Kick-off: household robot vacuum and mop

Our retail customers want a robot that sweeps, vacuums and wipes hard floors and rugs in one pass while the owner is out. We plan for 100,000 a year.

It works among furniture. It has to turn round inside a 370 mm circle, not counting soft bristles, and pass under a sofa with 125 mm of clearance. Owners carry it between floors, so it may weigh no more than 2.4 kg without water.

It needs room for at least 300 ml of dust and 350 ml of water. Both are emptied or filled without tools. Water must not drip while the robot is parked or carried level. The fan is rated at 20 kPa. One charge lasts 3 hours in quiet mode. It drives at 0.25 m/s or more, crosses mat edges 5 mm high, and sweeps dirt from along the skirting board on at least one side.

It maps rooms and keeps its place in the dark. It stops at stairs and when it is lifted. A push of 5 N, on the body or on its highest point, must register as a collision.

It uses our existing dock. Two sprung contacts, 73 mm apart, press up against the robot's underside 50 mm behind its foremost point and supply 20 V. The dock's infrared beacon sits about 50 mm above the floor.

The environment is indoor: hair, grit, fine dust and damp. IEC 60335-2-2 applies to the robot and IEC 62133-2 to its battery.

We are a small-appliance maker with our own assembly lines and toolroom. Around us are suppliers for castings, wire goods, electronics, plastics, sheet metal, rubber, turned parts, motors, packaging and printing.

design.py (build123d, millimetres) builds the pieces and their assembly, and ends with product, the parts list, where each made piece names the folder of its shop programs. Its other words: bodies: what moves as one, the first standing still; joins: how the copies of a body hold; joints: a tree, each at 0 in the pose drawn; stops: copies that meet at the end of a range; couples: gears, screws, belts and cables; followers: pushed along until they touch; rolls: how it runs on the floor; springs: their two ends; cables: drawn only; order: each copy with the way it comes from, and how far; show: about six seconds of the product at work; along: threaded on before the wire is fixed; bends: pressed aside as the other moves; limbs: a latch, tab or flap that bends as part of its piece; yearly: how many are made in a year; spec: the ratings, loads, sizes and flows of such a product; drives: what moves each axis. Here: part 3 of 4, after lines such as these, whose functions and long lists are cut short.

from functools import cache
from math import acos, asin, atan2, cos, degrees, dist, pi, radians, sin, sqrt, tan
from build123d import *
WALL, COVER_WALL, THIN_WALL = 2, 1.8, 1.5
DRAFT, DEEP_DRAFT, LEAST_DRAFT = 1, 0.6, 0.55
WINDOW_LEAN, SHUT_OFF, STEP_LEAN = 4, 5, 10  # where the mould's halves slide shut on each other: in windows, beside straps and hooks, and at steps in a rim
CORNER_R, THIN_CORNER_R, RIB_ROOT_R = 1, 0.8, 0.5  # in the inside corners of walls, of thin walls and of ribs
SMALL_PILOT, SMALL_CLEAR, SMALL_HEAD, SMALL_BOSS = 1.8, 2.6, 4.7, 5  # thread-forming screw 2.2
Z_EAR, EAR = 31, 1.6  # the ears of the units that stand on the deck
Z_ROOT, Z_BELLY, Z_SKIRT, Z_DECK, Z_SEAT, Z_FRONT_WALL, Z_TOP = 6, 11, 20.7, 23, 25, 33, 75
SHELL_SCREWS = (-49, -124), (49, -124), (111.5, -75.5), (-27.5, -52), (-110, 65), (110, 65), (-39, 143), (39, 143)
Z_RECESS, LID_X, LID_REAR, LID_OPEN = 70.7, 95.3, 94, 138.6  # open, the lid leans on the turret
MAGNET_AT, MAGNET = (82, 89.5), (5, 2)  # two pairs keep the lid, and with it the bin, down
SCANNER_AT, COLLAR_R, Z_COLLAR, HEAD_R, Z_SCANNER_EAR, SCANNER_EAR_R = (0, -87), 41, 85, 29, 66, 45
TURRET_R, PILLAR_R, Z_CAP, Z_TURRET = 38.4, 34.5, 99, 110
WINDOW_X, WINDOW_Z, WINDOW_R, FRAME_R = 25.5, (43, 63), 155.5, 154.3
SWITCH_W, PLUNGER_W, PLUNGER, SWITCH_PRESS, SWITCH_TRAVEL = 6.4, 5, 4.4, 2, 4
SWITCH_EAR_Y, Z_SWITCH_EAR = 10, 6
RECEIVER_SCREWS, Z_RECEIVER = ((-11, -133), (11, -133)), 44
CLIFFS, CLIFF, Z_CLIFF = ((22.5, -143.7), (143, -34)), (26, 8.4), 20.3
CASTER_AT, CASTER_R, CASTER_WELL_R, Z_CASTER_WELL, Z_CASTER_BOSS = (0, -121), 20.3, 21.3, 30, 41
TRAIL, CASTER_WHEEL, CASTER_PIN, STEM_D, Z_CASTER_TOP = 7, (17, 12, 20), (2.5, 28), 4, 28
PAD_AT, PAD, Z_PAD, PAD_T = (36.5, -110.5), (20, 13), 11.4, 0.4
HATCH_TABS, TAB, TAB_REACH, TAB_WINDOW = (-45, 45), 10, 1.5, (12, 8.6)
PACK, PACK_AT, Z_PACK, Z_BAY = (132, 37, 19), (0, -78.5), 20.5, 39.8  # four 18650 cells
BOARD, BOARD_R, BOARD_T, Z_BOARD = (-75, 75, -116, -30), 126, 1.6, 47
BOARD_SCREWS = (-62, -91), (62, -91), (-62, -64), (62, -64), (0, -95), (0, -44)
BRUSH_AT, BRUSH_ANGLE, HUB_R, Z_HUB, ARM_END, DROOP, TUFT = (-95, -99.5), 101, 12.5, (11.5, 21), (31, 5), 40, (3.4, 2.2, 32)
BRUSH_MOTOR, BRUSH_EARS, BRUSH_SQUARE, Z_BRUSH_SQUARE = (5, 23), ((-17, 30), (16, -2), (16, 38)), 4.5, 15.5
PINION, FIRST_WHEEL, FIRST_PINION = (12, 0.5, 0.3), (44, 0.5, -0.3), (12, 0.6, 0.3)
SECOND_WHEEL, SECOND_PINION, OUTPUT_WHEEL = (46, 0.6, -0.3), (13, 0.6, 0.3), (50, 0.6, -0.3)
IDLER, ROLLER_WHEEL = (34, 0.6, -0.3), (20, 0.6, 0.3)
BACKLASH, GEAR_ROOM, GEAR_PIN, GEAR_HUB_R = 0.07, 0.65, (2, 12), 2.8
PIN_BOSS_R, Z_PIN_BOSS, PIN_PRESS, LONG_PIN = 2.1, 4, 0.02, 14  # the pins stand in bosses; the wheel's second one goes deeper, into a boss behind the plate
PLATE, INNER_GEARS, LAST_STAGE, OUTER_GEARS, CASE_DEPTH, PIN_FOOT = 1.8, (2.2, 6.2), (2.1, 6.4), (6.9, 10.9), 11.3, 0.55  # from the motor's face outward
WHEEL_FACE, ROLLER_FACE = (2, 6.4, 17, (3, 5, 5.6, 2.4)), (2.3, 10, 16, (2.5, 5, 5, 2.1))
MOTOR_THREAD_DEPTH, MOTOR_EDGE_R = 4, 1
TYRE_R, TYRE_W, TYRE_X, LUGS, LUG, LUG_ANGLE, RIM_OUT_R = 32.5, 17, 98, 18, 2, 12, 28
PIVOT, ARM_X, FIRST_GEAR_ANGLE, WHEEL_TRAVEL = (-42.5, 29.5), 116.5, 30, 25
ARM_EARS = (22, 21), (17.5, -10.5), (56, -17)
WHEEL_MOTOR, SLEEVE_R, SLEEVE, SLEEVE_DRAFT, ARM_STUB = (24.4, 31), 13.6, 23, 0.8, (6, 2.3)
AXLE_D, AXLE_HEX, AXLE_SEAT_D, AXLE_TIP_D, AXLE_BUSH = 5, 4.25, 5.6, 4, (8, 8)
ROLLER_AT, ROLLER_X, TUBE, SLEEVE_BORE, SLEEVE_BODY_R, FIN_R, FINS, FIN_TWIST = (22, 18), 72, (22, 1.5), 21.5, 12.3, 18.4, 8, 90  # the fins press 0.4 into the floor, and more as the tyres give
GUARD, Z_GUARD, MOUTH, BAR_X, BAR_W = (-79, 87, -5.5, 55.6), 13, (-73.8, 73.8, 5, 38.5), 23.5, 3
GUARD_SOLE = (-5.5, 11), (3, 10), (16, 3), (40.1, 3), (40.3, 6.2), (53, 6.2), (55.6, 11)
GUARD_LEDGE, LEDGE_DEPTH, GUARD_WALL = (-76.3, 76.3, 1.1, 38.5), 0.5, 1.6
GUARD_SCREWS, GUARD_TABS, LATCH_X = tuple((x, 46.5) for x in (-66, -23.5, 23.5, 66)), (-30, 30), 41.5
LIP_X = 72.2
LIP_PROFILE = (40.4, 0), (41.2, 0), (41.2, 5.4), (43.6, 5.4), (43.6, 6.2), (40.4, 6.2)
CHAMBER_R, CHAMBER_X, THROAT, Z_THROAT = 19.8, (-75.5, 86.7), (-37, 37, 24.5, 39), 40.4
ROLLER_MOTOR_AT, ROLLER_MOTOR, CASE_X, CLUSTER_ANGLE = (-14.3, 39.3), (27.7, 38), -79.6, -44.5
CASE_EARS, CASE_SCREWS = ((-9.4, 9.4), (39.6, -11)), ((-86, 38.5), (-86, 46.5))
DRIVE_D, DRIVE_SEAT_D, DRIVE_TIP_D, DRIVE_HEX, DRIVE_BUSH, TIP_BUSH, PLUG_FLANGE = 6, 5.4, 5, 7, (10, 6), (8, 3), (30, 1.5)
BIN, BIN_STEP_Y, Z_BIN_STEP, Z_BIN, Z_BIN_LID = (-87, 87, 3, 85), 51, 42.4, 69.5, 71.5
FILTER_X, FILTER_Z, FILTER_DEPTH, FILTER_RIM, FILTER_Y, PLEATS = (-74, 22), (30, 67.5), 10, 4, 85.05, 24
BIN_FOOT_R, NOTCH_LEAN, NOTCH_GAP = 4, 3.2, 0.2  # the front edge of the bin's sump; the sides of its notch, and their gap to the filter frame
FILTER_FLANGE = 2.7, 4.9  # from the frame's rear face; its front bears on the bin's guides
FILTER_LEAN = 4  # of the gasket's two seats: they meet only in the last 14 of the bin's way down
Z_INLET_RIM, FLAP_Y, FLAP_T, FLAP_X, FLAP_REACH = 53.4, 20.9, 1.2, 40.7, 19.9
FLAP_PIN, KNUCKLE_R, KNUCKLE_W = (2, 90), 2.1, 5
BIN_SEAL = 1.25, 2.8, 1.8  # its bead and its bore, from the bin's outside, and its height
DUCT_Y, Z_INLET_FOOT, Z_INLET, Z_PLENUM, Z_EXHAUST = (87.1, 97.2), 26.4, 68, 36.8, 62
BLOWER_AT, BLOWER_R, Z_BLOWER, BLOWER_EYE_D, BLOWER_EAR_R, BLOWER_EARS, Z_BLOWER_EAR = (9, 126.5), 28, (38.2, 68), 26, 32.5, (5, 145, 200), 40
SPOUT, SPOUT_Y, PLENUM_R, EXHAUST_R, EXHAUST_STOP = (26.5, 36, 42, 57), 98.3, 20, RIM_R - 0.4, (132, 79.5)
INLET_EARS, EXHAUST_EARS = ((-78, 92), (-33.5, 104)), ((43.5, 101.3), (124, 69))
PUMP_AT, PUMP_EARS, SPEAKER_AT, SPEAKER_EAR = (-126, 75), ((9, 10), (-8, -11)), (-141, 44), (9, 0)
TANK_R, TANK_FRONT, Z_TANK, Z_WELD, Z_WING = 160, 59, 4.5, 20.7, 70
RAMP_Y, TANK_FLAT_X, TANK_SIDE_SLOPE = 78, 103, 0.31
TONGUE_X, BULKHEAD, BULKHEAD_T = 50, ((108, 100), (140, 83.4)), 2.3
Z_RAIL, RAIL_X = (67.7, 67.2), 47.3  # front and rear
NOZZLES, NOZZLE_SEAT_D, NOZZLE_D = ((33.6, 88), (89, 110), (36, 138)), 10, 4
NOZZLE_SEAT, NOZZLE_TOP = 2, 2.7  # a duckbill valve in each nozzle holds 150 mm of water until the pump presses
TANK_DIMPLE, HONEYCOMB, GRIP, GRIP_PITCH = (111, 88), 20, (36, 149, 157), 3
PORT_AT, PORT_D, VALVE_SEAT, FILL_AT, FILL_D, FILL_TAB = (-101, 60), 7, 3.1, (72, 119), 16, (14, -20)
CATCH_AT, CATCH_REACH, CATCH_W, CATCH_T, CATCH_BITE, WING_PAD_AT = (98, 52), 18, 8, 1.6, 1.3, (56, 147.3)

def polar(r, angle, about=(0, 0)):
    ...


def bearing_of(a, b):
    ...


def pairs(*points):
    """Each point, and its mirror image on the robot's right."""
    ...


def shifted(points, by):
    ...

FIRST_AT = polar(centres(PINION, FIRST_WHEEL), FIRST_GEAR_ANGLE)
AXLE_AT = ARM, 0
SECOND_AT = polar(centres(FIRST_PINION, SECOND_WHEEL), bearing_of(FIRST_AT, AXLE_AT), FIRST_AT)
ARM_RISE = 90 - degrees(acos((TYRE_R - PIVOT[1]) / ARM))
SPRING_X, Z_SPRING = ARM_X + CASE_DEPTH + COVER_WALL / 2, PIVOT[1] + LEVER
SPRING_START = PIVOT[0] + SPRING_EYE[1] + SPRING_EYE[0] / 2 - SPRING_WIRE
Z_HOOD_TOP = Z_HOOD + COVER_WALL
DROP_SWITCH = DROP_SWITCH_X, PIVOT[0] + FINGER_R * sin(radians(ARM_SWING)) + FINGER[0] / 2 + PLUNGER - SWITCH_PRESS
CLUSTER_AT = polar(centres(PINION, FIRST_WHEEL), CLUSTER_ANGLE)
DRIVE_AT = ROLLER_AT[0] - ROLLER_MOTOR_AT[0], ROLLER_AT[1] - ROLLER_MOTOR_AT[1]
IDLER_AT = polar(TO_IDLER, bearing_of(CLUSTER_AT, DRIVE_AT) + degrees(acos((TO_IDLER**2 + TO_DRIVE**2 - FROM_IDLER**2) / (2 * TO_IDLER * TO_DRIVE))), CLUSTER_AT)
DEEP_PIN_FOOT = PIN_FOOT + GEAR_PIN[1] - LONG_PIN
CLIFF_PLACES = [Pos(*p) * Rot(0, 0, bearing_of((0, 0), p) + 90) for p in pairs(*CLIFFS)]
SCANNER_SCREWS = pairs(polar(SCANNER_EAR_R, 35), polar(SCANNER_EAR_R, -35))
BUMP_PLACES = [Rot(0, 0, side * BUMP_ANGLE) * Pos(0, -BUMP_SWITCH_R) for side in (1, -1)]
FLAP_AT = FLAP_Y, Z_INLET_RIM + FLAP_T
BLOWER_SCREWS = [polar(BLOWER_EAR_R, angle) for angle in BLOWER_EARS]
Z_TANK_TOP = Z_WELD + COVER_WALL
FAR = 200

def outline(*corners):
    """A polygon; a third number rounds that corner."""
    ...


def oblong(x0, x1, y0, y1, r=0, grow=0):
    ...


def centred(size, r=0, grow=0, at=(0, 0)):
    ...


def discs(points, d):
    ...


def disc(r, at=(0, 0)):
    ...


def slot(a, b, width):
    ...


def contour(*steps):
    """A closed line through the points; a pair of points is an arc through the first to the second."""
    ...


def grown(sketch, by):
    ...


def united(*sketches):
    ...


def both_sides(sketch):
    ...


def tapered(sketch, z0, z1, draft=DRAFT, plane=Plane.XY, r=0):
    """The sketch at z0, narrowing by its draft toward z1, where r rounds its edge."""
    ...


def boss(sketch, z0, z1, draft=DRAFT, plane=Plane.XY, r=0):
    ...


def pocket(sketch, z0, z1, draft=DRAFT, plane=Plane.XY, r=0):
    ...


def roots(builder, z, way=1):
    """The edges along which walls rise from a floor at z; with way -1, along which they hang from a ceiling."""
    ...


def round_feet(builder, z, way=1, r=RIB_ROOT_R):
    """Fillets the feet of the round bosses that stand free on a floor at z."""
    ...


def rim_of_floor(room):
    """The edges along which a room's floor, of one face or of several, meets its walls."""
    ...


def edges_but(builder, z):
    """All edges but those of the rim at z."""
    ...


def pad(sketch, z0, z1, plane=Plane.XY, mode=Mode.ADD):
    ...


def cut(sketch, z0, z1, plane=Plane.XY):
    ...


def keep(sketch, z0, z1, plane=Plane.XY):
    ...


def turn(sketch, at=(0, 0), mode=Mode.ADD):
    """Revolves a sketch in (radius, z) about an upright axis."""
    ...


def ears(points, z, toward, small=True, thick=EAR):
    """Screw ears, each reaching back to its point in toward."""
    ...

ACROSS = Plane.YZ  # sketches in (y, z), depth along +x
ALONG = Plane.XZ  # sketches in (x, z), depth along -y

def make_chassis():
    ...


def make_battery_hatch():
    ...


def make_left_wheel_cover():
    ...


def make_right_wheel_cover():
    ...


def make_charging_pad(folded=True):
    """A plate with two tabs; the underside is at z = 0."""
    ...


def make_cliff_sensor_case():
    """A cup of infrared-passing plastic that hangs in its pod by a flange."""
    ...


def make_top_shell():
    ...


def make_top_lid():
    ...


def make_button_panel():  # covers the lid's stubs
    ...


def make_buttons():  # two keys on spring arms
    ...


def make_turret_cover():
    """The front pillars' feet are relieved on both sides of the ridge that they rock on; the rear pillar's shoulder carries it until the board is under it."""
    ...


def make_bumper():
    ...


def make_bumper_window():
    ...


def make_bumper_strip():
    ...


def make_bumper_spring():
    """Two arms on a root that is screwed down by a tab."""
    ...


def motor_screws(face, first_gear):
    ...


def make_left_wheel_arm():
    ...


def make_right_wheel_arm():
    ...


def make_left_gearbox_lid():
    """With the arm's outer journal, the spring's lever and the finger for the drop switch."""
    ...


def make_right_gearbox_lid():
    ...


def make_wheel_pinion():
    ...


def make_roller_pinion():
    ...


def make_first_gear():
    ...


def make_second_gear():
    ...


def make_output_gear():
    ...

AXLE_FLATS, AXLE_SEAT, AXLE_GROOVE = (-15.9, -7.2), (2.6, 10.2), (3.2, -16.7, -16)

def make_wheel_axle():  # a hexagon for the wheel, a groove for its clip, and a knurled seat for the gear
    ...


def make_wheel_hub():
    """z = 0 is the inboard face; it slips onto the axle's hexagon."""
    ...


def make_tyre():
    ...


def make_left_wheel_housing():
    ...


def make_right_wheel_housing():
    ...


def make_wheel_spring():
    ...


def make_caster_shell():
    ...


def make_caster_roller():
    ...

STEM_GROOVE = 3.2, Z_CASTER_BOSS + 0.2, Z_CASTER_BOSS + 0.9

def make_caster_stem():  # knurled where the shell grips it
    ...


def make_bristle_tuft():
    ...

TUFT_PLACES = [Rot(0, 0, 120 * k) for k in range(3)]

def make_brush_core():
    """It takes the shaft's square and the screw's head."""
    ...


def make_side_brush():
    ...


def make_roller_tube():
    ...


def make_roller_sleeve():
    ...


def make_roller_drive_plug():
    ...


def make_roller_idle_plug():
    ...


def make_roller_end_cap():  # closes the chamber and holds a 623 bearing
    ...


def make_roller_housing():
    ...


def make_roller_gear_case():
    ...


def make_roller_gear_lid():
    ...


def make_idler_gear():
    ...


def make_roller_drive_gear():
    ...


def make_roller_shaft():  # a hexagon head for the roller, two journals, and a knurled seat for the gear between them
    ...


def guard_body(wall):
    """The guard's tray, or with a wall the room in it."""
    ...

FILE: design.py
def make_roller_guard():
    top, (y, z), wall = Z_GUARD - 0.1, ROLLER_AT, GUARD_WALL
    with BuildPart() as bars:
        pad(both_sides(centred((BAR_W, 40), at=(BAR_X, y))), 0, top)
        add(guard_body(0), mode=Mode.INTERSECT)
        add(guard_body(1.25), mode=Mode.SUBTRACT)
    with BuildPart() as ledge:
        pad(oblong(*GUARD_LEDGE, 1), 0, top)
        add(guard_body(LEDGE_DEPTH), mode=Mode.SUBTRACT)
    with BuildPart() as guard:
        add(guard_body(0))
        add(guard_body(wall), mode=Mode.SUBTRACT)
        fillet(roots(guard, GUARD_SOLE[-2][1] + wall).sort_by(Axis.Y)[-1], THIN_CORNER_R)
        cut(disc(FAR), top, 30)
        cut(oblong(*MOUTH, 1), 0, top)
        cut(disc(FIN_R + 1, ROLLER_AT), *MOUTH[:2], ACROSS)
        add(ledge.part, mode=Mode.SUBTRACT)
        add(bars.part)
        cut(disc(DRIVE_BUSH[0] / 2 + 1.8, ROLLER_AT), GUARD[0], GUARD[0] + 3, ACROSS)
        boss(oblong(80.2, 81.7, y - 6, y + 6), 4, top + 2)  # keeps the roller on its drive
        boss(discs(GUARD_SCREWS, SMALL_BOSS), 7, top)
        round_feet(guard, GUARD_SOLE[-2][1] + wall)
        cut(discs(GUARD_SCREWS, SMALL_PILOT), 0, top)
        for x in GUARD_TABS:
            pad(outline((GUARD[3] - wall, 12), (GUARD[3], 12), (GUARD[3], Z_GUARD + 0.1), (GUARD[3] + 0.4 + TAB_REACH, Z_GUARD + 0.1), (GUARD[3] + 0.4 + TAB_REACH, 14.7), (GUARD[3] - wall, 14.7)), x - TAB / 2, x + TAB / 2, ACROSS)
        # latches: a hairpin spring with a finger tab, and a barb at each side
        for x in (-LATCH_X, LATCH_X):
            with BuildPart():
                boss(oblong(x - 12, x + 12, -10.4, -3.9), Z_BELLY + 0.3, 23, DEEP_DRAFT, r=2)
                add(tapered(oblong(x - 9.5, x + 9.5, -FAR, FAR), Z_BELLY + 0.3, 23, SHUT_OFF), mode=Mode.INTERSECT)
            pocket(oblong(x - 11, x + 11, -9.1, GUARD[2] - 0.1), Z_BELLY, 21.7, DEEP_DRAFT, r=0.6)
            pad(oblong(x - 7, x + 7, -12.6, -9.2, 1), Z_BELLY - 0.2, Z_BELLY + 1.3)
            for side in (1, -1):
                pad(outline((-10, Z_GUARD + 0.1), (-11.7, Z_GUARD + 0.1), (-11.7, Z_GUARD + 0.7), (-10, Z_GUARD + 4)), x + side * 7.2, x + side * 8.9, ACROSS)
    return guard.part


def make_guard_strip():
    with BuildPart() as strip:
        pad(outline((41.3, 3), (51, 3), (52.5, 5.4), (52.5, 6.2), (41.3, 6.2)), MOUTH[0], MOUTH[1], ACROSS)
        cut(oblong(-LIP_X - 0.1, LIP_X + 0.1, 41, 43.8), 5.5, 6.2)
        cut(discs(GUARD_SCREWS, SMALL_HEAD), 0, 4.9)
        cut(discs(GUARD_SCREWS, SMALL_CLEAR), 0, Z_GUARD)
        cut(both_sides(oblong(46, 58, 44.5, 48.5, 0.5)), 0, 3.4)
    return strip.part


def make_guard_lip():
    with BuildPart() as lip:
        pad(outline(*LIP_PROFILE), -LIP_X, LIP_X, ACROSS)
    return lip.part


# Bin, filter and ducts


def bin_body(wall):
    with BuildPart() as body:
        boss(oblong(*BIN, 4, -wall), Z_BIN, Z_SEAT + wall, DEEP_DRAFT)
        pocket(oblong(-FAR, FAR, -FAR, BIN_STEP_Y + wall), Z_SEAT, Z_BIN_STEP + wall, 3, r=THIN_CORNER_R + wall)
        foot = body.faces().sort_by(Axis.Z)[0]
        fillet(foot.edges().sort_by(Axis.Y)[0], BIN_FOOT_R - wall)
        fillet(body.faces().sort_by(Axis.Z)[0].edges().sort_by(Axis.Y)[-1], THIN_CORNER_R + THIN_WALL - wall)
    return body.part


def bin_notch(grow=0):
    """In (x, z): the opening for the filter in the bin's rear wall."""
    (x0, x1), flare = FILTER_X, (Z_BIN - FILTER_Z[0]) * tan(radians(NOTCH_LEAN))
    return outline((x0 - grow, FILTER_Z[0]), (x1 + grow, FILTER_Z[0]), (x1 + grow + flare, Z_BIN), (x0 - grow - flare, Z_BIN))


def make_dust_bin():
    (x0, x1), front = FILTER_X, FILTER_Y - FILTER_FLANGE[1]
    with BuildPart() as tub:
        add(bin_body(0))
        add(bin_body(THIN_WALL), mode=Mode.SUBTRACT)
        boss(oblong(*THROAT, 2, THIN_WALL + 0.2), Z_BIN_STEP + THIN_WALL, Z_INLET_RIM)
        fillet(roots(tub, Z_BIN_STEP + THIN_WALL).filter_by(lambda edge: abs(edge.center().X) < FLAP_X and edge.center().Y > FLAP_Y), THIN_CORNER_R)
        pocket(oblong(*THROAT, 2), Z_BIN_STEP, Z_INLET_RIM)
        # two forks that the flap's pin snaps into, and a stop at each of its ends
        (y, z), r, end = FLAP_AT, FLAP_PIN[0] / 2 + 0.02, FLAP_PIN[1] / 2 + 0.1
        boss(both_sides(oblong(FLAP_X + 0.2, FLAP_X + 2.2, y - 3, y + 3)), Z_BIN_STEP + THIN_WALL, z + 2.6, DEEP_DRAFT)
        boss(both_sides(oblong(end, end + 1.7, y - 1.5, y + 1.5)), Z_BIN_STEP + THIN_WALL, z + r, DEEP_DRAFT)
        mouth = both_sides(outline((0, -6), (0.45, -6), (0.55, 0), (r - 0.22, 0), (r - 0.22, 1.2), (r + 0.2, 2.6), (0, 2.6)))
        for side in (1, -1):
            cut(disc(r, FLAP_AT) + Pos(y, z) * mouth, side * FLAP_X, side * (FLAP_X + 2.5), ACROSS)
        # guides for the filter frame, its notch, and the lugs that the lid hooks under
        for x, side in ((x0, -1), (x1, 1)):
            guide = outline((x + side * 0.2, front - 1.9), (x + side * 4.9, front - 1.9), (x + side * 4.9, BIN[3] - 1.1), (x + side * 3, BIN[3] - 1.1), (x + side * 3, front), (x + side * 0.2, front))
            boss(guide, Z_SEAT + THIN_WALL, Z_BIN - 3, LEAST_DRAFT)
        cut(bin_notch(NOTCH_GAP), -FAR, 3.5 - BIN[3], ALONG)
        pad(both_sides(oblong(BIN[1] - 1, BIN[1] + 1.4, 36, 52)), Z_BIN - 2, Z_BIN)
    return tub.part


def make_bin_flap():
    """The air lifts it; its weight shuts it on the inlet's rim."""
    with BuildPart() as flap:
        pad(oblong(-FLAP_X, FLAP_X, FLAP_Y + FLAP_PIN[0] / 2 + 0.3, FLAP_Y + FLAP_REACH), Z_INLET_RIM, FLAP_AT[1])
        for side in (1, -1):
            pad(disc(KNUCKLE_R, FLAP_AT), side * (FLAP_X - KNUCKLE_W), side * FLAP_X, ACROSS)
        cut(disc(FLAP_PIN[0] / 2 + 0.1, FLAP_AT), -FLAP_X, FLAP_X, ACROSS)
    return flap.part


def make_bin_seal():
    """It is stretched round the lid's rim, and its bead presses on the bin's walls."""
    bead, bore, height = BIN_SEAL
    with BuildPart() as seal:
        for end in (Z_BIN, Z_BIN - height):
            boss(oblong(*BIN, 4, -bead), Z_BIN - height / 2, end, 20)
        cut(oblong(*BIN, 4, -bore), Z_BIN - height, Z_BIN)
    return seal.part


def make_bin_lid():
    top, x, rim = Z_BIN_LID, BIN[1] + 1.6, BIN_SEAL[1] - 0.05
    with BuildPart() as lid:
        pad(oblong(*BIN, 4) + oblong(-x - 1.5, x + 1.5, 23, 65, 1), Z_BIN, top)
        pad(oblong(*BIN, 4, -rim) - oblong(*BIN, 0, -rim - 1.25), Z_BIN - 1.9, Z_BIN)
        # a hook at each end, on a deep bridge that springs outward
        boss(both_sides(oblong(x, x + 1.5, 24, 64)), Z_BIN, Z_BIN - 3, DEEP_DRAFT)
        boss(both_sides(oblong(x, x + 1.5, 38, 50)), Z_BIN, Z_BIN - 5.5, DEEP_DRAFT)
        cut(both_sides(oblong(x - 1.4, x + 0.03, 26, 62)), Z_BIN, top)
        for side in (1, -1):
            pad(outline((side * (x + 0.5), Z_BIN - 2.1), (side * (x - 1), Z_BIN - 2.1), (side * (x - 1), Z_BIN - 2.8), (side * (x + 0.5), Z_BIN - 5.5)), -49.8, -38.2, ALONG)
        # two finger wells
        boss(both_sides(oblong(6, 26, 48, 68, 5, THIN_WALL)), Z_BIN, Z_BIN - 9, 3, r=THIN_CORNER_R + THIN_WALL)
        fillet(roots(lid, Z_BIN, -1).filter_by(lambda edge: all(abs(end.X) < 30 for end in edge.vertices())), THIN_CORNER_R)
        pocket(both_sides(oblong(6, 26, 48, 68, 5)), top, Z_BIN - 9 + THIN_WALL, 3, r=THIN_CORNER_R)
    return lid.part


def filter_plan(grow=0):
    """In (x, z); the filter's pieces are drawn with their depth along z, from the frame's rear face forward."""
    return oblong(*FILTER_X, *FILTER_Z, 0, grow)


def lean(z):
    """How far the gasket's seats lie back at that height."""
    return (z - FILTER_Z[0]) * tan(radians(FILTER_LEAN))


def make_filter_frame():
    (rear, front), ends = FILTER_FLANGE, (FILTER_Z[0] + 1, FILTER_Z[1] - 1)
    wedge = [(z, front + (z - Z_SEAT - THIN_WALL) * tan(radians(LEAST_DRAFT)) - 0.02) for z in ends]  # it follows the guides' draft
    with BuildPart() as frame:
        boss(filter_plan(), 0, FILTER_DEPTH, DEEP_DRAFT)
        pad(outline((ends[0], rear), (ends[1], rear), *reversed(wedge)), FILTER_X[0] - 2.6, FILTER_X[1] + 2.6, ACROSS)
        pad(outline((FILTER_Z[0], 0), (FILTER_Z[1], -lean(FILTER_Z[1])), (FILTER_Z[1], 0)), *FILTER_X, ACROSS)
        # a plate that fills the bin's notch, up to the lid's seal
        pad(bin_notch() & oblong(-FAR, FAR, ends[1], Z_BIN), FILTER_Y - BIN[3], FILTER_Y - BIN[3] + THIN_WALL)
        pad(bin_notch() & oblong(-FAR, FAR, *ends), FILTER_Y - BIN[3], rear)
        pocket(filter_plan(-THIN_WALL - 0.1), FILTER_DEPTH, THIN_WALL, DEEP_DRAFT)
        pocket(filter_plan(-FILTER_RIM), THIN_WALL, -FILTER_DEPTH, DEEP_DRAFT)
    return frame.part


def flat_piece(sketch, thickness):
    with BuildPart() as piece:
        pad(sketch, 0, thickness)
    return piece.part


# Die-cut from sheet: (x0, x1, y0, y1, corner radius, margin) outside and inside, and the thickness
FILTER_GASKET = (*FILTER_X, *FILTER_Z, 1.5, 0), (*FILTER_X, *FILTER_Z, 5.5, -FILTER_RIM), 3
THROAT_GASKET = (*THROAT, 2, 4), (*THROAT, 2, 0), 3
SPOUT_GASKET = (*SPOUT, 1, 3.2), (*SPOUT, 1, 0), 2
FOAM_FILTER = (*FILTER_X, *FILTER_Z, 2.6, 0.2 - THIN_WALL), None, 2
BLOWER_RING = BLOWER_EYE_D, BLOWER_EYE_D + 10, 2
DUCT_GASKET = [(-74.9, 86.6, 1), (22.7, 86.6, 1), (22.7, 100, 1), (29.5, 110, 1), (29.5, 147, 20), (-11.5, 147, 20), (-11.5, 111, 1), (-30, 111, 1), (-30, 97.2, 1), (-74.9, 97.2, 1)], 2


def gasket(outside, inside, thickness):
    return flat_piece(oblong(*outside) - oblong(*inside) if inside else oblong(*outside), thickness)


def make_filter_gasket():
    return gasket(*FILTER_GASKET)


def make_foam_filter():
    return gasket(*FOAM_FILTER)


def make_throat_gasket():
    return gasket(*THROAT_GASKET)


def make_spout_gasket():
    return gasket(*SPOUT_GASKET)


def make_blower_ring():
    return make_ring(*BLOWER_RING)


def make_duct_gasket():
    return flat_piece(outline(*DUCT_GASKET[0]), DUCT_GASKET[1])


def inlet_hood(wall):
    """The duct's tall part, or with a wall the room in it; its front is the gasket's seat."""
    (x0, x1), (y0, y1) = FILTER_X, DUCT_Y
    with BuildPart() as hood:
        boss(oblong(x0 - 0.4, x1 + 0.4, y0 - 5, y1, 0, -wall), Z_INLET_FOOT, Z_INLET - wall, DEEP_DRAFT)
        keep(outline(*[(y0 + wall + lean(z), z) for z in (0, Z_TOP)], (FAR, Z_TOP), (FAR, 0)), -FAR, FAR, ACROSS)
        if wall:
            fillet(edges_but(hood, Z_INLET_FOOT), THIN_CORNER_R)
    return hood.part


def make_inlet_duct():
    """A hood on its gasket: from the filter down and back under the blower."""
    x1, y0 = FILTER_X[1], DUCT_Y[0]
    way = outline((-29.5, y0 + 3), (x1 - 1, y0 + 3), (x1 - 1, BLOWER_AT[1]), (-6, BLOWER_AT[1]), (-6, 110.5), (-29.5, 110.5, 3))
    with BuildPart() as duct:
        add(inlet_hood(0))
        boss(way + disc(PLENUM_R, BLOWER_AT), Z_INLET_FOOT, Z_PLENUM)
        fillet(roots(duct, Z_PLENUM), THIN_CORNER_R)
        ears(INLET_EARS, Z_EAR, shifted(INLET_EARS, (5, 0)))
        add(inlet_hood(THIN_WALL), mode=Mode.SUBTRACT)
        for sketch in (grown(way, -THIN_WALL), disc(PLENUM_R - THIN_WALL, BLOWER_AT)):
            pocket(sketch, Z_INLET_FOOT, Z_PLENUM - THIN_WALL, r=THIN_CORNER_R)
        cut(disc(BLOWER_EYE_D / 2, BLOWER_AT), Z_INLET_FOOT, Z_PLENUM)
        cut(filter_plan(-FILTER_RIM), -y0 - 4.5, -y0 + 1, ALONG)
    return duct.part


def exhaust_bound():
    """The duct ends on the inside of the rim; its rear wall stops short of a feather edge."""
    x, y = EXHAUST_STOP
    return tapered(disc(EXHAUST_R) - outline((x, FAR), (x, y), (FAR, y - 10), (FAR, FAR)), Z_SEAT, Z_EXHAUST)


def make_exhaust_duct():
    """A hood on the deck: from the blower's spout along the bulkhead to the grille."""
    y0, y1, x = DUCT_Y[0] - 0.6, DUCT_Y[1], FILTER_X[1] + 0.8
    plan = outline((x, y0), (102, y0, 6), (165, 47.9), (165, 67.1), (107, y1, 6), (x, y1))
    with BuildSketch() as way:
        add(grown(plan, -THIN_WALL))
        fillet(way.vertices().group_by(Axis.X)[0], CORNER_R + 0.3)
    with BuildPart() as duct:
        boss(plan, Z_SEAT, Z_EXHAUST, DEEP_DRAFT)
        ears(EXHAUST_EARS, Z_EAR, [(EXHAUST_EARS[0][0], y1 - 2), (127, 74)])
        pocket(way.sketch, Z_SEAT, Z_EXHAUST - THIN_WALL, DEEP_DRAFT, r=THIN_CORNER_R)
        add(exhaust_bound(), mode=Mode.INTERSECT)
        cut(oblong(*SPOUT, 1), -y1 - 1, -y1 + 3, ALONG)
    return duct.part


# Water tank


@cache
def keel(lift=0):
    """All that lies above the tank's sole, or above a face parallel to it."""
    z, ramp = Z_TANK + lift, (Z_BELLY - Z_TANK) / (RAMP_Y - TANK_FRONT)
    rise = z + (FAR - TANK_FLAT_X) * TANK_SIDE_SLOPE
    with BuildPart() as part:
        pad(outline((TANK_FRONT - 5, Z_BELLY + lift + 5 * ramp), (RAMP_Y, z, 20), (FAR, z), (FAR, Z_TOP), (TANK_FRONT - 5, Z_TOP)), -FAR, FAR, ACROSS)
        keep(outline((-FAR, rise), (-TANK_FLAT_X, z), (TANK_FLAT_X, z), (FAR, rise), (FAR, Z_TOP), (-FAR, Z_TOP)), -FAR, FAR, ALONG)
    return part.part


def tank_plan(grow=0):
    r, y = TANK_R + grow, TANK_FRONT - grow
    x = sqrt(r * r - y * y)
    with BuildSketch() as plan:
        add(contour((-x, y), (x, y), ((0, r), (-x, y))))
        fillet(plan.vertices(), 6 + grow)
    return plan.sketch


def honeycomb():
    side = HONEYCOMB / sqrt(3)
    field = oblong(-TANK_FLAT_X + 1, TANK_FLAT_X - 1, RAMP_Y + 4, FAR) & disc(TANK_R - 1)
    with BuildSketch() as ribs:
        add(field)
        with Locations(*[((i + 0.5 * (k % 2 == 0)) * HONEYCOMB, 105.5 + k * 1.5 * side) for i in range(-6, 7) for k in range(-1, 4)]):
            RegularPolygon(HONEYCOMB / 2 - 0.5, 6, major_radius=False, rotation=30, mode=Mode.SUBTRACT)
    return ribs.sketch


def make_tank_floor():
    nozzles, dimples, sole = pairs(*NOZZLES), pairs(TANK_DIMPLE), Z_TANK + COVER_WALL
    half, near, far = GRIP
    grip = oblong(-half, half, near, FAR) & disc(far + 0.5)
    with BuildPart() as room:
        boss(tank_plan(-COVER_WALL) & oblong(-136, 136, 0, FAR), Z_WELD, Z_TANK)
        add(keel(COVER_WALL), mode=Mode.INTERSECT)
        fillet(rim_of_floor(room), THIN_CORNER_R)
    with BuildPart() as strip_seat:  # for the cloth's hook strip
        pad(united(oblong(-TANK_FLAT_X, TANK_FLAT_X, TANK_FRONT + 1.5, RAMP_Y - 4), both_sides(slot((TANK_FLAT_X - 8, (TANK_FRONT + RAMP_Y - 2.5) / 2), (135, (TANK_FRONT + RAMP_Y - 2.5) / 2), RAMP_Y - TANK_FRONT - 5.5)), oblong(-40, 40, 95, 111, 1)), 0, Z_WELD)
        add(keel(0.4), mode=Mode.SUBTRACT)
    with BuildPart() as floor:
        boss(tank_plan(), Z_WELD, Z_TANK)
        add(room.part, mode=Mode.SUBTRACT)
        pad(honeycomb(), sole - 0.5, sole + 2)
        boss(discs(nozzles, NOZZLE_SEAT_D + 3.2), Z_TANK, sole + 2)
        boss(discs(dimples, 17), Z_TANK, sole + 4.6)
        boss(oblong(-half - COVER_WALL, half + COVER_WALL, near - COVER_WALL, FAR) & disc(TANK_R - 1), Z_TANK, sole + 2.5)
        add(keel(), mode=Mode.INTERSECT)
        add(strip_seat.part, mode=Mode.SUBTRACT)
        cut((honeycomb() & disc(TANK_R - 4)) - grown(grip, COVER_WALL), 0, Z_TANK + 0.8)  # channels that spread the water, under the ribs
        cut(discs(nozzles, NOZZLE_SEAT_D), 0, Z_TANK + NOZZLE_SEAT)
        cut(discs(nozzles, NOZZLE_D), 0, Z_WELD)
        pocket(discs(dimples, 13.6), Z_TANK, Z_TANK + 4.6)
        cut(grip - united(*[centred((1.2, 30), at=((k + 0.5) * GRIP_PITCH, far)) for k in range(-11, 11)]), 0, Z_TANK + 2.5)
    return floor.part


def wing_plan(grow=0, reach=0.15):
    """It follows the slanted bulkhead for that share of its length."""
    (x0, y0), (x1, y1) = shifted(BULKHEAD, (0.2, 0.6))
    wing = outline((TONGUE_X + 0.2, FAR), (TONGUE_X + 1.3, y0), (x0, y0), (x0 + (x1 - x0) * reach, y0 + (y1 - y0) * reach), (FAR, FAR))
    return grown(wing, grow) & disc(TANK_R + grow)


def make_tank_top():
    y0, y1 = BULKHEAD[0][1] + 3, 150
    with BuildSketch() as wing:  # with a flap that closes the gap to the top shell
        add([wing_plan(), wing_plan(0, 1) - disc(TANK_R - 2.3) & oblong(0, 129.5, 0, FAR)])
        fillet(wing.vertices().filter_by(lambda corner: corner.X > BULKHEAD[0][0] + 6).sort_by(Axis.X)[0], CORNER_R)
    with BuildPart() as wings:
        pad(disc(FAR), Z_WELD, Z_TANK_TOP)
        boss(both_sides(wing.sketch), Z_TANK_TOP, Z_WING, DEEP_DRAFT)
        fillet(roots(wings, Z_TANK_TOP).filter_by(lambda edge: dist(tuple(edge.center())[:2], (0, 0)) < TANK_R - 2.2), THIN_CORNER_R)
        keep(tank_plan(), Z_WELD, Z_WING)
    with BuildPart() as rooms:
        boss(both_sides(wing_plan(-COVER_WALL)), Z_WELD, Z_WING - COVER_WALL, DEEP_DRAFT)
        fillet(edges_but(rooms, Z_WELD), CORNER_R)
    with BuildPart() as top:
        pad(tank_plan(), Z_WELD, Z_TANK_TOP)
        add(wings.part)
        # rails, pads that keep it from tilting, a lip that finds the floor, and seats for the catches
        for side in (1, -1):
            pad(outline((y0, Z_RAIL[0] + 0.05), (y1, Z_RAIL[1] + 0.1), (y1, Z_WING), (y0, Z_WING)), side * RAIL_X, side * (TONGUE_X + 2.2), ACROSS)
            fillet(top.edges(Select.NEW).filter_by(lambda edge: edge.length > 40).sort_by(Axis.Z)[0], THIN_CORNER_R)
        pad(discs(pairs(WING_PAD_AT), 2.4), Z_WING, Z_WING + 0.45)
        add(rooms.part, mode=Mode.SUBTRACT)
        lip = tank_plan(-COVER_WALL - 0.2) - tank_plan(-COVER_WALL - 1.4)
        pad(lip & (oblong(-110, 110, 0, TANK_FRONT + 5) + oblong(-45, 45, 100, FAR)), Z_WELD - 1.5, Z_WELD)
        catches = both_sides(centred((7, 2 * CATCH_BITE + 2.2), at=(CATCH_AT[0], CATCH_AT[1] + CATCH_REACH)))
        boss(catches, Z_WELD, Z_WELD - CATCH_BITE, 20)
        pocket(catches, Z_TANK_TOP, Z_TANK_TOP - CATCH_BITE - 0.1, 45)
        # filler and vent, each with room for its plug's tab and a fingernail, and air port
        recess = lambda grow: both_sides(disc(FILL_D / 2 + 3.3 + grow, FILL_AT) + slot(FILL_AT, polar(FILL_TAB[0] + 3, FILL_TAB[1], FILL_AT), 7 + 2 * grow))
        boss(recess(COVER_WALL), Z_WING - COVER_WALL, Z_WING - COVER_WALL - THIN_WALL)
        cut(recess(0), Z_WING - THIN_WALL, Z_WING)
        cut(discs(pairs(FILL_AT), FILL_D), Z_TANK_TOP, Z_WING)
        cut(disc(PORT_D / 2, PORT_AT), -BULKHEAD[0][1] - 5, -BULKHEAD[0][1], ALONG)
    return top.part


def make_drip_nozzle():
    """z = 0 is the face of its seat; it grips a valve, whose lips stand free in its mouth."""
    r = NOZZLE_D / 2
    with BuildPart() as nozzle:
        turn(outline((1.45, -0.6), (2, -1.3), (3.8, -1.3), (3.8, 0), (r + 0.2, 0), (r + 0.2, COVER_WALL), (r + 0.55, COVER_WALL), (r - 0.1, NOZZLE_TOP), (1.15, NOZZLE_TOP), (1.15, 1.1), (1.45, 0.8)))
    return nozzle.part


def make_fill_plug():
    r = FILL_D / 2
    with BuildPart() as plug:
        turn(outline((0, THIN_WALL), (r + 3, THIN_WALL), (r + 3, 0), (r + 0.3, 0), (r + 0.3, -COVER_WALL), (r + 0.7, -COVER_WALL), (r - 0.4, -4.5), (r - 1.8, -4.5), (r - 1.9, 0), (0, 0)))
        pad(slot((0, 0), polar(*FILL_TAB), 6), 0.5, THIN_WALL)
    return plug.part


def make_port_seal():
    """z = 0 is the tank's wall, and z points into the tank; its tip holds the valve."""
    r = PORT_D / 2
    with BuildPart() as seal:
        turn(outline((2, -1), (r + 1.5, -1), (r + 1.5, 0), (r + 0.2, 0), (r + 0.2, COVER_WALL + 0.1), (r + 0.55, COVER_WALL + 0.1), (r - 0.3, 4), (1.15, 4), (1.15, VALVE_SEAT), (1.65, VALVE_SEAT), (1.65, -0.3)))
    return seal.part


def make_air_spigot():
    """z = 0 is the bulkhead's front face, and z points to the tank."""
    with BuildPart() as spigot:
        turn(outline((0.65, -8.5), (1.55, -8.5), (1.75, -THIN_WALL), (6, -THIN_WALL), (6, 0), (2.05, 0), (1.98, 4.5), (1.55, 5.2), (0.65, 5.2), (0.55, -0.75)))
    return spigot.part


def make_tank_catch():
    """A leaf whose nose drops into the tank's top; z = 0 is the deck."""
    depth = Z_SEAT - Z_TANK_TOP + CATCH_BITE
    nose = (3, 0), (2.9, 1.9 - depth), (1, -depth)
    with BuildPart() as catch:
        pad(oblong(-CATCH_W / 2, CATCH_W / 2, -3.5, CATCH_REACH + 3.2, 1), 0, CATCH_T)
        pad(outline(*[(CATCH_REACH - y, z) for y, z in nose], *[(CATCH_REACH + y, z) for y, z in reversed(nose)]), -1.2, 1.2, ACROSS)
        cut(disc(SMALL_CLEAR / 2), 0, CATCH_T)
    return catch.part


def board_plan():
    return (oblong(*BOARD, 2) & disc(BOARD_R)) - discs(BOARD_SCREWS, SMALL_CLEAR) - disc(6, SHELL_SCREWS[3])


def make_main_board():
    return flat_piece(board_plan(), BOARD_T)


# Bought parts


def make_screw(d, length, head, height):
    with BuildPart() as screw:
        turn(outline((0, -length), (0.1 * d, -length), (d / 2, 0.8 * d - length), (d / 2, 0), (head / 2, 0), (head / 2, 0.58 * height), (0.33 * head, height), (0, height)))
        for way in (0, 90):
            cut(Rot(0, 0, way) * centred((0.55 * head, 0.13 * head)), 0.46 * height, height)
    return screw.part


def make_motor_screw(d, length, head, height):
    with BuildPart() as screw:
        turn(outline((0, -length), (0.38 * d, -length), (d / 2, 0.12 * d - length), (d / 2, 0), (head / 2, 0), (head / 2, 0.45 * height), (0.29 * head, height), (0, height)))
    return screw.part


def make_pin(d, length):
    with BuildPart() as pin:
        pad(disc(d / 2), 0, length)
        chamfer(pin.edges().filter_by(GeomType.CIRCLE), d / 10)
    return pin.part


def make_ring(bore, outside, length):
    return flat_piece(disc(outside / 2) - disc(bore / 2), length)


def make_magnet():
    return flat_piece(disc(MAGNET[0] / 2), MAGNET[1])


def make_duckbill_valve():
    """z = 0 is the face of its flange that rests in the seat; its lips are shut."""
    with BuildPart() as valve:
        pad(disc(1.2), 0, 4.5)
        keep(outline((-1.3, 0), (1.3, 0), (1.3, 1.8), (0.3, 4.5), (-0.3, 4.5), (-1.3, 1.8)), -2, 2, ACROSS)
        pad(disc(1.8), -0.6, 0)
        cut(disc(0.7), -0.6, 2)
    return valve.part


def make_clip():
    return flat_piece(disc(3.5) - disc(1.6) - outline((0, 0), (5, -2), (5, 2)) - oblong(3.2, 5, -4, 4), 0.6)


def motor_case(d, length, face):
    shaft_d, boss_d, spacing, screw = face
    boss(disc(d / 2), -length, 0, 0, r=MOTOR_EDGE_R)
    pad(disc(boss_d / 2), 0, PLATE - 0.1)
    cut(discs([(0, side * spacing / 2) for side in (1, -1)], screw[0]), -MOTOR_THREAD_DEPTH, 0)
    cut(disc(shaft_d / 2 + 0.03), -length - 4, PLATE)
    cut(disc(d / 2 - 4), 3 - length, -5)


def make_wheel_motor():
    d, length = WHEEL_MOTOR
    with BuildPart() as motor:
        pad(disc(d / 2 - 2), -length - 1.8, -length)
        pad(disc(d / 2 - 0.5), -length - 3, -length - 1.8)  # encoder board
        pad(oblong(-5, 5, 7, 10.5), -length - 7, -length - 3)  # its socket
        motor_case(d, length, WHEEL_FACE)
    return motor.part


def make_wheel_rotor():
    with BuildPart() as rotor:
        pad(disc(WHEEL_FACE[0] / 2), -WHEEL_MOTOR[1] - 5, INNER_GEARS[1] + 0.3)
        pad(disc(WHEEL_MOTOR[0] / 2 - 4.4), 7 - WHEEL_MOTOR[1], -8)
        pad(disc(6), -WHEEL_MOTOR[1] - 6, -WHEEL_MOTOR[1] - 3.6)  # encoder magnet
    return rotor.part


def make_roller_motor():
    d, length = ROLLER_MOTOR
    with BuildPart() as motor:
        pad(disc(5), -length - 2.5, -length)
        pad(both_sides(oblong(9.5, 10, -1.4, 1.4)), -length - 4, -length)
        motor_case(d, length, ROLLER_FACE)
    return motor.part


def make_roller_rotor():
    with BuildPart() as rotor:
        pad(disc(ROLLER_FACE[0] / 2), -ROLLER_MOTOR[1] - 3, INNER_GEARS[1] + 0.3)
        pad(disc(ROLLER_MOTOR[0] / 2 - 4.4), 9 - ROLLER_MOTOR[1], -10)
    return rotor.part


def make_brush_gearmotor():
    low = Z_EAR - 2.4
    with BuildPart() as unit:
        pad(disc(15, BRUSH_MOTOR) + slot((0, 0), BRUSH_MOTOR, 15), low, low + 10)
        pad(disc(12.2, BRUSH_MOTOR), low + 10, low + 26)
        pad(disc(4), Z_DECK - 1.2, low)
        ears(BRUSH_EARS, Z_EAR, [BRUSH_MOTOR, (0, 0), BRUSH_MOTOR])
        cut(disc(2.53), 0, low + 8)
    return unit.part


def make_brush_shaft():
    with BuildPart() as shaft:
        pad(centred((BRUSH_SQUARE,) * 2), Z_BRUSH_SQUARE, Z_HUB[1] + 0.5)
        pad(disc(2.5), Z_HUB[1] + 0.5, Z_EAR + 5)
        cut(disc(SMALL_PILOT / 2), Z_BRUSH_SQUARE, Z_BRUSH_SQUARE + 6)
    return shaft.part


def make_blower():
    (low, high), x, y = Z_BLOWER, *BLOWER_AT
    spout = lambda grow: Pos(-x, 0) * oblong(*SPOUT, 0, grow)
    with BuildPart() as blower:
        pad(disc(BLOWER_R), low, high - 8)
        pad(disc(17), high - 8, high - 1.2)
        pad(centred((26, 22), 2), high - 1.2, high)  # driver board
        pad(spout(2.6), 0, y - SPOUT_Y, ALONG)
        ears(BLOWER_SCREWS, Z_BLOWER_EAR, [(0, 0)] * 3, small=False, thick=COVER_WALL)
        cut(disc(BLOWER_R - 1.6), low + 1.6, high - 10)
        cut(disc(BLOWER_EYE_D / 2), low, low + 2)
        cut(spout(0), 6, y - SPOUT_Y, ALONG)
        cut(disc(1.53), high - 11, high - 2)
    return blower.part


def make_impeller():
    low, high = Z_BLOWER[0] + 2.2, Z_BLOWER[1] - 14
    with BuildPart() as impeller:
        pad(disc(21), high - 1.2, high)
        pad(disc(1.5), high, Z_BLOWER[1] - 2.2)
        pad(united(*[Rot(0, 0, 40 * k) * slot((9, 0), (17, 11), 1) for k in range(9)]), low, high)
    return impeller.part


def make_scanner():
    with BuildPart() as scanner:
        pad(disc(34), Z_SCANNER_EAR - EAR, Z_COLLAR - 5)
        pad(slot((0, 0), (44, 0), 26), Z_SCANNER_EAR - EAR, Z_SCANNER_EAR + 6)  # belt cover
        pad(disc(12, (44, 0)), Z_SCANNER_EAR - 9, Z_SCANNER_EAR)  # motor
        ears(SCANNER_SCREWS, Z_SCANNER_EAR - EAR, [(0, 0)] * 4)
        cut(disc(12.55), Z_COLLAR - 12, Z_COLLAR)
    return scanner.part


def make_scanner_head():
    with BuildPart() as head:
        pad(disc(12.5), Z_COLLAR - 11.9, Z_COLLAR - 4.5)
        pad(disc(HEAD_R), Z_COLLAR - 4.5, Z_CAP + 5)
        cut(discs(pairs((11, (Z_COLLAR + Z_CAP) / 2)), 9), HEAD_R - 8, HEAD_R, ALONG)  # laser and lens
    return head.part


def make_switch():
    """Its plunger faces -y."""
    with BuildPart() as switch:
        pad(oblong(-SWITCH_W / 2, SWITCH_W / 2, 0, 6.5), 0, 12.8)
        ears([(0, SWITCH_EAR_Y)], Z_SWITCH_EAR, [(0, 4)])
        keep(oblong(-SWITCH_W / 2, SWITCH_W / 2, 0, FAR), 0, 12.8)
        cut(oblong(-PLUNGER_W / 2 - 0.03, PLUNGER_W / 2 + 0.03, 0, 2 + SWITCH_TRAVEL), 1.47, 4.53)
    return switch.part


def make_switch_plunger():
    with BuildPart() as plunger:
        pad(oblong(-PLUNGER_W / 2, PLUNGER_W / 2, -PLUNGER, 2), 1.5, 4.5)
    return plunger.part


def make_cliff_sensor():
    with BuildPart() as sensor:
        pad(centred(CLIFF, 2, -1.3), Z_CLIFF + 5, Z_FRONT_WALL + 1)
        pad(discs(pairs((6, 0)), 5), Z_CLIFF + 1.6, Z_CLIFF + 5)
    return sensor.part

def make_dock_receiver():
    with BuildPart() as receiver:
        pad(oblong(-15, 15, -144.5, -130, 1), Z_RECEIVER, Z_RECEIVER + EAR)
        pad(oblong(-15, 15, -144.5, -139, 1), Z_RECEIVER + EAR, Z_RECEIVER + 15)
        pad(discs(pairs((8, sum(WINDOW_Z) / 2)), 5), 144, 146.5, ALONG)
        cut(discs(RECEIVER_SCREWS, SMALL_CLEAR), Z_RECEIVER, Z_RECEIVER + EAR)
    return receiver.part


def make_battery():
    with BuildPart() as pack:
        pad(centred(PACK[1:], 6, at=(0, PACK[2] / 2)), -PACK[0] / 2, PACK[0] / 2, ACROSS)
    return pack.part


def make_air_pump():
    with BuildPart() as pump:
        pad(disc(8), Z_SEAT, Z_SEAT + 22)
        pad(disc(9.5), Z_SEAT + 22, PORT_AT[1] + 4)
        pad(disc(1.6, (0, PORT_AT[1])), 0, 14, ACROSS)
        cut(disc(0.8, (0, PORT_AT[1])), 5, 14, ACROSS)
        ears(PUMP_EARS, Z_EAR, [(0, 0)] * 2)
    return pump.part


def make_pleated_filter():
    x0, x1 = FILTER_X[0] + THIN_WALL + 0.2, FILTER_X[1] - THIN_WALL - 0.2
    folds = [(x0 + (x1 - x0) * k / (2 * PLEATS), (THIN_WALL, FILTER_DEPTH - 2.5)[k % 2]) for k in range(2 * PLEATS + 1)]
    with BuildPart() as paper:
        pad(contour(*folds, *shifted(reversed(folds), (0, 0.5))), -FILTER_Z[0] - THIN_WALL - 0.2, -FILTER_Z[1] + THIN_WALL + 0.2, ALONG)
        pad(filter_plan(-THIN_WALL - 0.2) - filter_plan(-THIN_WALL - 0.8), THIN_WALL, FILTER_DEPTH - 2)
    return paper.part


def make_air_hose():
    (x, z), y = PORT_AT, PUMP_AT[1]
    with BuildPart() as hose:
        with BuildLine():
            FilletPolyline((PUMP_AT[0] + 10, y, z), (x, y, z), (x, BULKHEAD[0][1] - 6, z), radius=10)
        sweep(ACROSS.offset(PUMP_AT[0] + 10) * (disc(2.5, (y, z)) - disc(1.5, (y, z))))
    return hose.part


def make_speaker():
    with BuildPart() as speaker:
        pad(disc(10, (0, Z_EAR + 6)), -3, 3, ACROSS)
        cut(disc(8.5, (0, Z_EAR + 6)), -3, -2, ACROSS)
        ears([SPEAKER_EAR], Z_EAR, [(2, 0)])
    return speaker.part


# Places


def down(points, z):
    """Places of screws that are driven from above."""
    return [Pos(*point, z) for point in points]


def up(points, z):
    return [Pos(*point, z) * Rot(180, 0, 0) for point in points]


def in_train(gears):
    """The angle of each shaft at which its teeth mesh; a row is (centre, driven gear, driving gear)."""
    angles = [0]
    for (here, _, driver), (there, driven, _) in zip(gears, gears[1:]):
        line = bearing_of(here, there)
        angles.append(line + 180 - 180 / driven[0] - (angles[-1] - line) * driver[0] / driven[0])
    return angles


WHEEL_TRAIN = ((0, 0), None, PINION), (FIRST_AT, FIRST_WHEEL, FIRST_PINION), (SECOND_AT, SECOND_WHEEL, SECOND_PINION), (AXLE_AT, OUTPUT_WHEEL, None)
ROLLER_TRAIN = ((0, 0), None, PINION), (CLUSTER_AT, FIRST_WHEEL, FIRST_PINION), (IDLER_AT, IDLER, IDLER), (DRIVE_AT, ROLLER_WHEEL, None)


class Gearbox:
    """Places in a gearbox that faces +x (hand 1) or, mirrored, -x (hand -1)."""

    def __init__(self, x, yz, rise, train, face, lid_screws):
        self.hand, self.train, self.angles = (1 if x > 0 else -1), train, in_train(train)
        self.case = Plane((x, *yz), x_dir=(0, *polar(1, rise)), z_dir=(self.hand, 0, 0)).location
        self.motor = self.at((0, 0), 0, bearing_of((0, 0), train[1][0]) + 90 * (1 - self.hand))
        self.motor_screws = [self.at(point, PLATE) for point in motor_screws(face, train[1][0])]
        self.lid_screws = [self.at(point, CASE_DEPTH + COVER_WALL) for point in lid_screws]

    def at(self, point, z=0, angle=0):
        return self.case * Pos(point[0], self.hand * point[1], z) * Rot(0, 0, self.hand * angle)

    def shaft(self, k, z=0):
        return self.at(self.train[k][0], z, self.angles[k])

    def centre(self, k):
        return list(self.shaft(k).position)


LEFT, RIGHT = ARMS = [Gearbox(side * ARM_X, PIVOT, ARM_RISE, WHEEL_TRAIN, WHEEL_FACE, ARM_EARS) for side in (1, -1)]
ROLLER_BOX = Gearbox(CASE_X, ROLLER_MOTOR_AT, 0, ROLLER_TRAIN, ROLLER_FACE, CASE_EARS)
GEARBOXES = LEFT, RIGHT, ROLLER_BOX
ROLLER = Plane((0, *ROLLER_AT), x_dir=(0, 1, 0), z_dir=(1, 0, 0)).location
ROLLER_TURNED = ROLLER * Rot(0, 0, ROLLER_BOX.angles[3])
END_CAP_X = ROLLER_X + PLUG_FLANGE[1] + 0.8
BRUSH = Pos(*BRUSH_AT) * Rot(0, 0, BRUSH_ANGLE)
CASTER_AXLE = CASTER_AT[0], CASTER_AT[1] + TRAIL, CASTER_WHEEL[0] / 2
FILTER = ALONG.offset(-FILTER_Y).location
SWITCHES = [place * Pos(0, 0, Z_FRONT_WALL) for place in BUMP_PLACES] + down(pairs(DROP_SWITCH), Z_HOOD_TOP)
SPIGOT_Y, PORT_Y = BULKHEAD[0][1] - BULKHEAD_T + 0.35, BULKHEAD[0][1] + 1


def rearward(x, y, z):
    return Pos(x, y, z) * Rot(-90, 0, 0)


if __name__ == "__main__":
    big_screw, small_screw, magnet = make_screw(2.9, 9.5, 5.5, 2.41), make_screw(2.2, 6.5, 4.2, 1.83), make_magnet()
    wheel_motor_screw, roller_motor_screw = make_motor_screw(*WHEEL_FACE[3]), make_motor_screw(*ROLLER_FACE[3])
    charging_pad, cliff_sensor_case, cliff_sensor = make_charging_pad(), make_cliff_sensor_case(), make_cliff_sensor()
    wheel_motor, wheel_rotor, wheel_pinion, gear_pin = make_wheel_motor(), make_wheel_rotor(), make_wheel_pinion(), make_pin(*GEAR_PIN)
    first_gear, second_gear, output_gear = make_first_gear(), make_second_gear(), make_output_gear()
    wheel_axle, axle_bush, wheel_hub, tyre, wheel_spring = make_wheel_axle(), make_ring(AXLE_D, *AXLE_BUSH), make_wheel_hub(), make_tyre(), make_wheel_spring()
    switch, switch_plunger, bristle_tuft, drip_nozzle, tank_catch = make_switch(), make_switch_plunger(), make_bristle_tuft(), make_drip_nozzle(), make_tank_catch()
    long_gear_pin, clip, duckbill_valve, fill_plug = make_pin(GEAR_PIN[0], LONG_PIN), make_clip(), make_duckbill_valve(), make_fill_plug()
    assembly = Compound(children=[
        Location() * make_chassis(),  # Chassis-1
        Location() * make_battery_hatch(),  # Battery hatch-1
        Location() * make_left_wheel_cover(),  # Left wheel cover-1
        Location() * make_right_wheel_cover(),  # Right wheel cover-1
        *[place * charging_pad for place in down(pairs(PAD_AT), Z_PAD - PAD_T)],  # Charging pad
        *[place * cliff_sensor_case for place in CLIFF_PLACES],  # Cliff sensor case
        *[place * cliff_sensor for place in CLIFF_PLACES],  # Cliff sensor
        Pos(*PACK_AT, Z_PACK) * make_battery(),  # Battery-1
        Pos(0, 0, Z_BOARD) * make_main_board(),  # Main board-1
        Location() * make_dock_receiver(),  # Dock receiver-1
        Pos(*SPEAKER_AT) * make_speaker(),  # Speaker-1
        *[place * switch for place in SWITCHES],  # Switch
        *[place * switch_plunger for place in SWITCHES],  # Switch plunger
        Location() * make_top_shell(),  # Top shell-1
        Location() * make_top_lid(),  # Top lid-1
        *[place * magnet for place in down(pairs(MAGNET_AT), Z_RECESS - MAGNET[1] - 0.05)],  # Shell magnet
        *[place * magnet for place in down(pairs(MAGNET_AT), Z_RECESS + 0.05)],  # Lid magnet
        Location() * make_button_panel(),  # Button panel-1
        Location() * make_buttons(),  # Buttons-1
        Pos(*SCANNER_AT) * make_turret_cover(),  # Turret cover-1
        Pos(*SCANNER_AT) * make_scanner(),  # Scanner-1
        Pos(*SCANNER_AT) * make_scanner_head(),  # Scanner head-1
        Location() * make_bumper(),  # Bumper-1
        Location() * make_bumper_window(),  # Bumper window-1
        Location() * make_bumper_strip(),  # Bumper strip-1
        Location() * make_bumper_spring(),  # Bumper spring-1
        LEFT.case * make_left_wheel_arm(),  # Left wheel arm-1
        RIGHT.case * make_right_wheel_arm(),  # Right wheel arm-1
        LEFT.case * make_left_gearbox_lid(),  # Left gearbox lid-1
        RIGHT.case * make_right_gearbox_lid(),  # Right gearbox lid-1
        Location() * make_left_wheel_housing(),  # Left wheel housing-1
        Location() * make_right_wheel_housing(),  # Right wheel housing-1
        *[arm.motor * wheel_motor for arm in ARMS],  # Wheel motor
        *[arm.case * wheel_rotor for arm in ARMS],  # Wheel rotor
        *[arm.shaft(0, INNER_GEARS[0]) * wheel_pinion for arm in ARMS],  # Wheel pinion
        *[box.shaft(k, PIN_FOOT) * gear_pin for box, k in ((LEFT, 1), (RIGHT, 1), (ROLLER_BOX, 1), (ROLLER_BOX, 2))],  # Gear pin
        *[arm.shaft(2, DEEP_PIN_FOOT) * long_gear_pin for arm in ARMS],  # Long gear pin
        *[box.shaft(1) * first_gear for box in GEARBOXES],  # First gear
        *[arm.shaft(2) * second_gear for arm in ARMS],  # Second gear
        *[arm.shaft(3) * output_gear for arm in ARMS],  # Output gear
        *[arm.shaft(3) * wheel_axle for arm in ARMS],  # Wheel axle
        *[arm.shaft(3, PLATE - AXLE_BUSH[1]) * axle_bush for arm in ARMS],  # Axle bush
        *[arm.shaft(3, TYRE_X - ARM_X) * wheel_hub for arm in ARMS],  # Wheel hub
        *[arm.shaft(3, TYRE_X - ARM_X) * tyre for arm in ARMS],  # Tyre
        *[arm.at(AXLE_AT, AXLE_GROOVE[1] + 0.05, -ARM_RISE) * clip for arm in ARMS],  # Axle clip
        *[rearward(side * SPRING_X, SPRING_START, Z_SPRING) * wheel_spring for side in (1, -1)],  # Wheel spring
        Pos(*CASTER_AT) * make_caster_shell(),  # Caster shell-1
        Pos(*CASTER_AT) * make_caster_stem(),  # Caster stem-1
        Pos(*CASTER_AT, STEM_GROOVE[1] + 0.05) * clip,  # Stem clip-1
        Pos(*CASTER_AXLE) * Rot(0, 90, 0) * make_caster_roller(),  # Caster roller-1
        Pos(*CASTER_AXLE) * Rot(0, 90, 0) * Pos(0, 0, -CASTER_PIN[1] / 2) * make_pin(*CASTER_PIN),  # Caster pin-1
        Pos(*BRUSH_AT) * make_brush_gearmotor(),  # Brush gearmotor-1
        BRUSH * make_brush_shaft(),  # Brush shaft-1
        BRUSH * make_brush_core(),  # Brush core-1
        BRUSH * make_side_brush(),  # Side brush-1
        *[BRUSH * place * bristle_tuft for place in TUFT_PLACES],  # Bristle tuft
        Location() * make_roller_housing(),  # Roller housing-1
        ROLLER_BOX.case * make_roller_gear_case(),  # Roller gear case-1
        ROLLER_BOX.case * make_roller_gear_lid(),  # Roller gear lid-1
        ROLLER_BOX.motor * make_roller_motor(),  # Roller motor-1
        ROLLER_BOX.case * make_roller_rotor(),  # Roller rotor-1
        ROLLER_BOX.shaft(0, INNER_GEARS[0]) * make_roller_pinion(),  # Roller pinion-1
        ROLLER_BOX.shaft(2) * make_idler_gear(),  # Idler gear-1
        ROLLER_BOX.shaft(3) * make_roller_drive_gear(),  # Roller drive gear-1
        ROLLER_BOX.shaft(3) * make_roller_shaft(),  # Roller shaft-1
        ROLLER_BOX.shaft(3, PLATE - DRIVE_BUSH[1]) * make_ring(DRIVE_D, *DRIVE_BUSH),  # Drive bush-1
        ROLLER_BOX.shaft(3, CASE_DEPTH) * make_ring(DRIVE_TIP_D, *TIP_BUSH),  # Tip bush-1
        ROLLER * make_roller_tube(),  # Roller tube-1
        ROLLER * make_roller_sleeve(),  # Roller sleeve-1
        ROLLER_TURNED * Pos(0, 0, -ROLLER_X) * make_roller_drive_plug(),  # Roller drive plug-1
        ROLLER * Pos(0, 0, ROLLER_X) * Rot(180, 0, 0) * make_roller_idle_plug(),  # Roller idle plug-1
        ROLLER * Pos(0, 0, ROLLER_X - 6) * make_pin(3, 14),  # Roller pin-1
        ROLLER * Pos(0, 0, END_CAP_X + THIN_WALL) * make_ring(3, 5.2, 4),  # Bearing inner ring-1
        ROLLER * Pos(0, 0, END_CAP_X + THIN_WALL) * make_ring(5.75, 10, 4),  # Bearing outer ring-1
        ROLLER * Pos(0, 0, END_CAP_X) * make_roller_end_cap(),  # Roller end cap-1
        Location() * make_roller_guard(),  # Roller guard-1
        Location() * make_guard_strip(),  # Guard strip-1
        Location() * make_guard_lip(),  # Guard lip-1
        Pos(0, 0, Z_THROAT) * make_throat_gasket(),  # Throat gasket-1
        Location() * make_dust_bin(),  # Dust bin-1
        Location() * make_bin_lid(),  # Bin lid-1
        Location() * make_bin_seal(),  # Bin seal-1
        Location() * make_bin_flap(),  # Bin flap-1
        Pos(-FLAP_PIN[1] / 2, *FLAP_AT) * Rot(0, 90, 0) * make_pin(*FLAP_PIN),  # Flap pin-1
        FILTER * make_filter_frame(),  # Filter frame-1
        FILTER * make_pleated_filter(),  # Pleated filter-1
        FILTER * Pos(0, 0, FILTER_DEPTH - 2) * make_foam_filter(),  # Foam filter-1
        FILTER * Pos(0, FILTER_Z[0]) * Rot(-FILTER_LEAN, 0, 0) * Pos(0, -FILTER_Z[0], -FILTER_GASKET[2]) * make_filter_gasket(),  # Filter gasket-1
        Pos(0, 0, Z_SEAT) * make_duct_gasket(),  # Duct gasket-1
        Location() * make_inlet_duct(),  # Inlet duct-1
        Location() * make_exhaust_duct(),  # Exhaust duct-1
        Pos(*BLOWER_AT, Z_PLENUM) * make_blower_ring(),  # Blower ring-1
        Pos(*BLOWER_AT) * make_blower(),  # Blower-1
        Pos(*BLOWER_AT) * make_impeller(),  # Impeller-1
        ALONG.offset(-SPOUT_Y).location * make_spout_gasket(),  # Spout gasket-1
        Pos(*PUMP_AT) * make_air_pump(),  # Air pump-1
        Location() * make_air_hose(),  # Air hose-1
        rearward(PORT_AT[0], SPIGOT_Y, PORT_AT[1]) * make_air_spigot(),  # Air spigot-1
        *[place * tank_catch for place in down(pairs(CATCH_AT), Z_SEAT)],  # Tank catch
        Location() * make_tank_floor(),  # Tank floor-1
        Location() * make_tank_top(),  # Tank top-1
        *[place * drip_nozzle for place in down(pairs(*NOZZLES), Z_TANK + NOZZLE_SEAT)],  # Drip nozzle
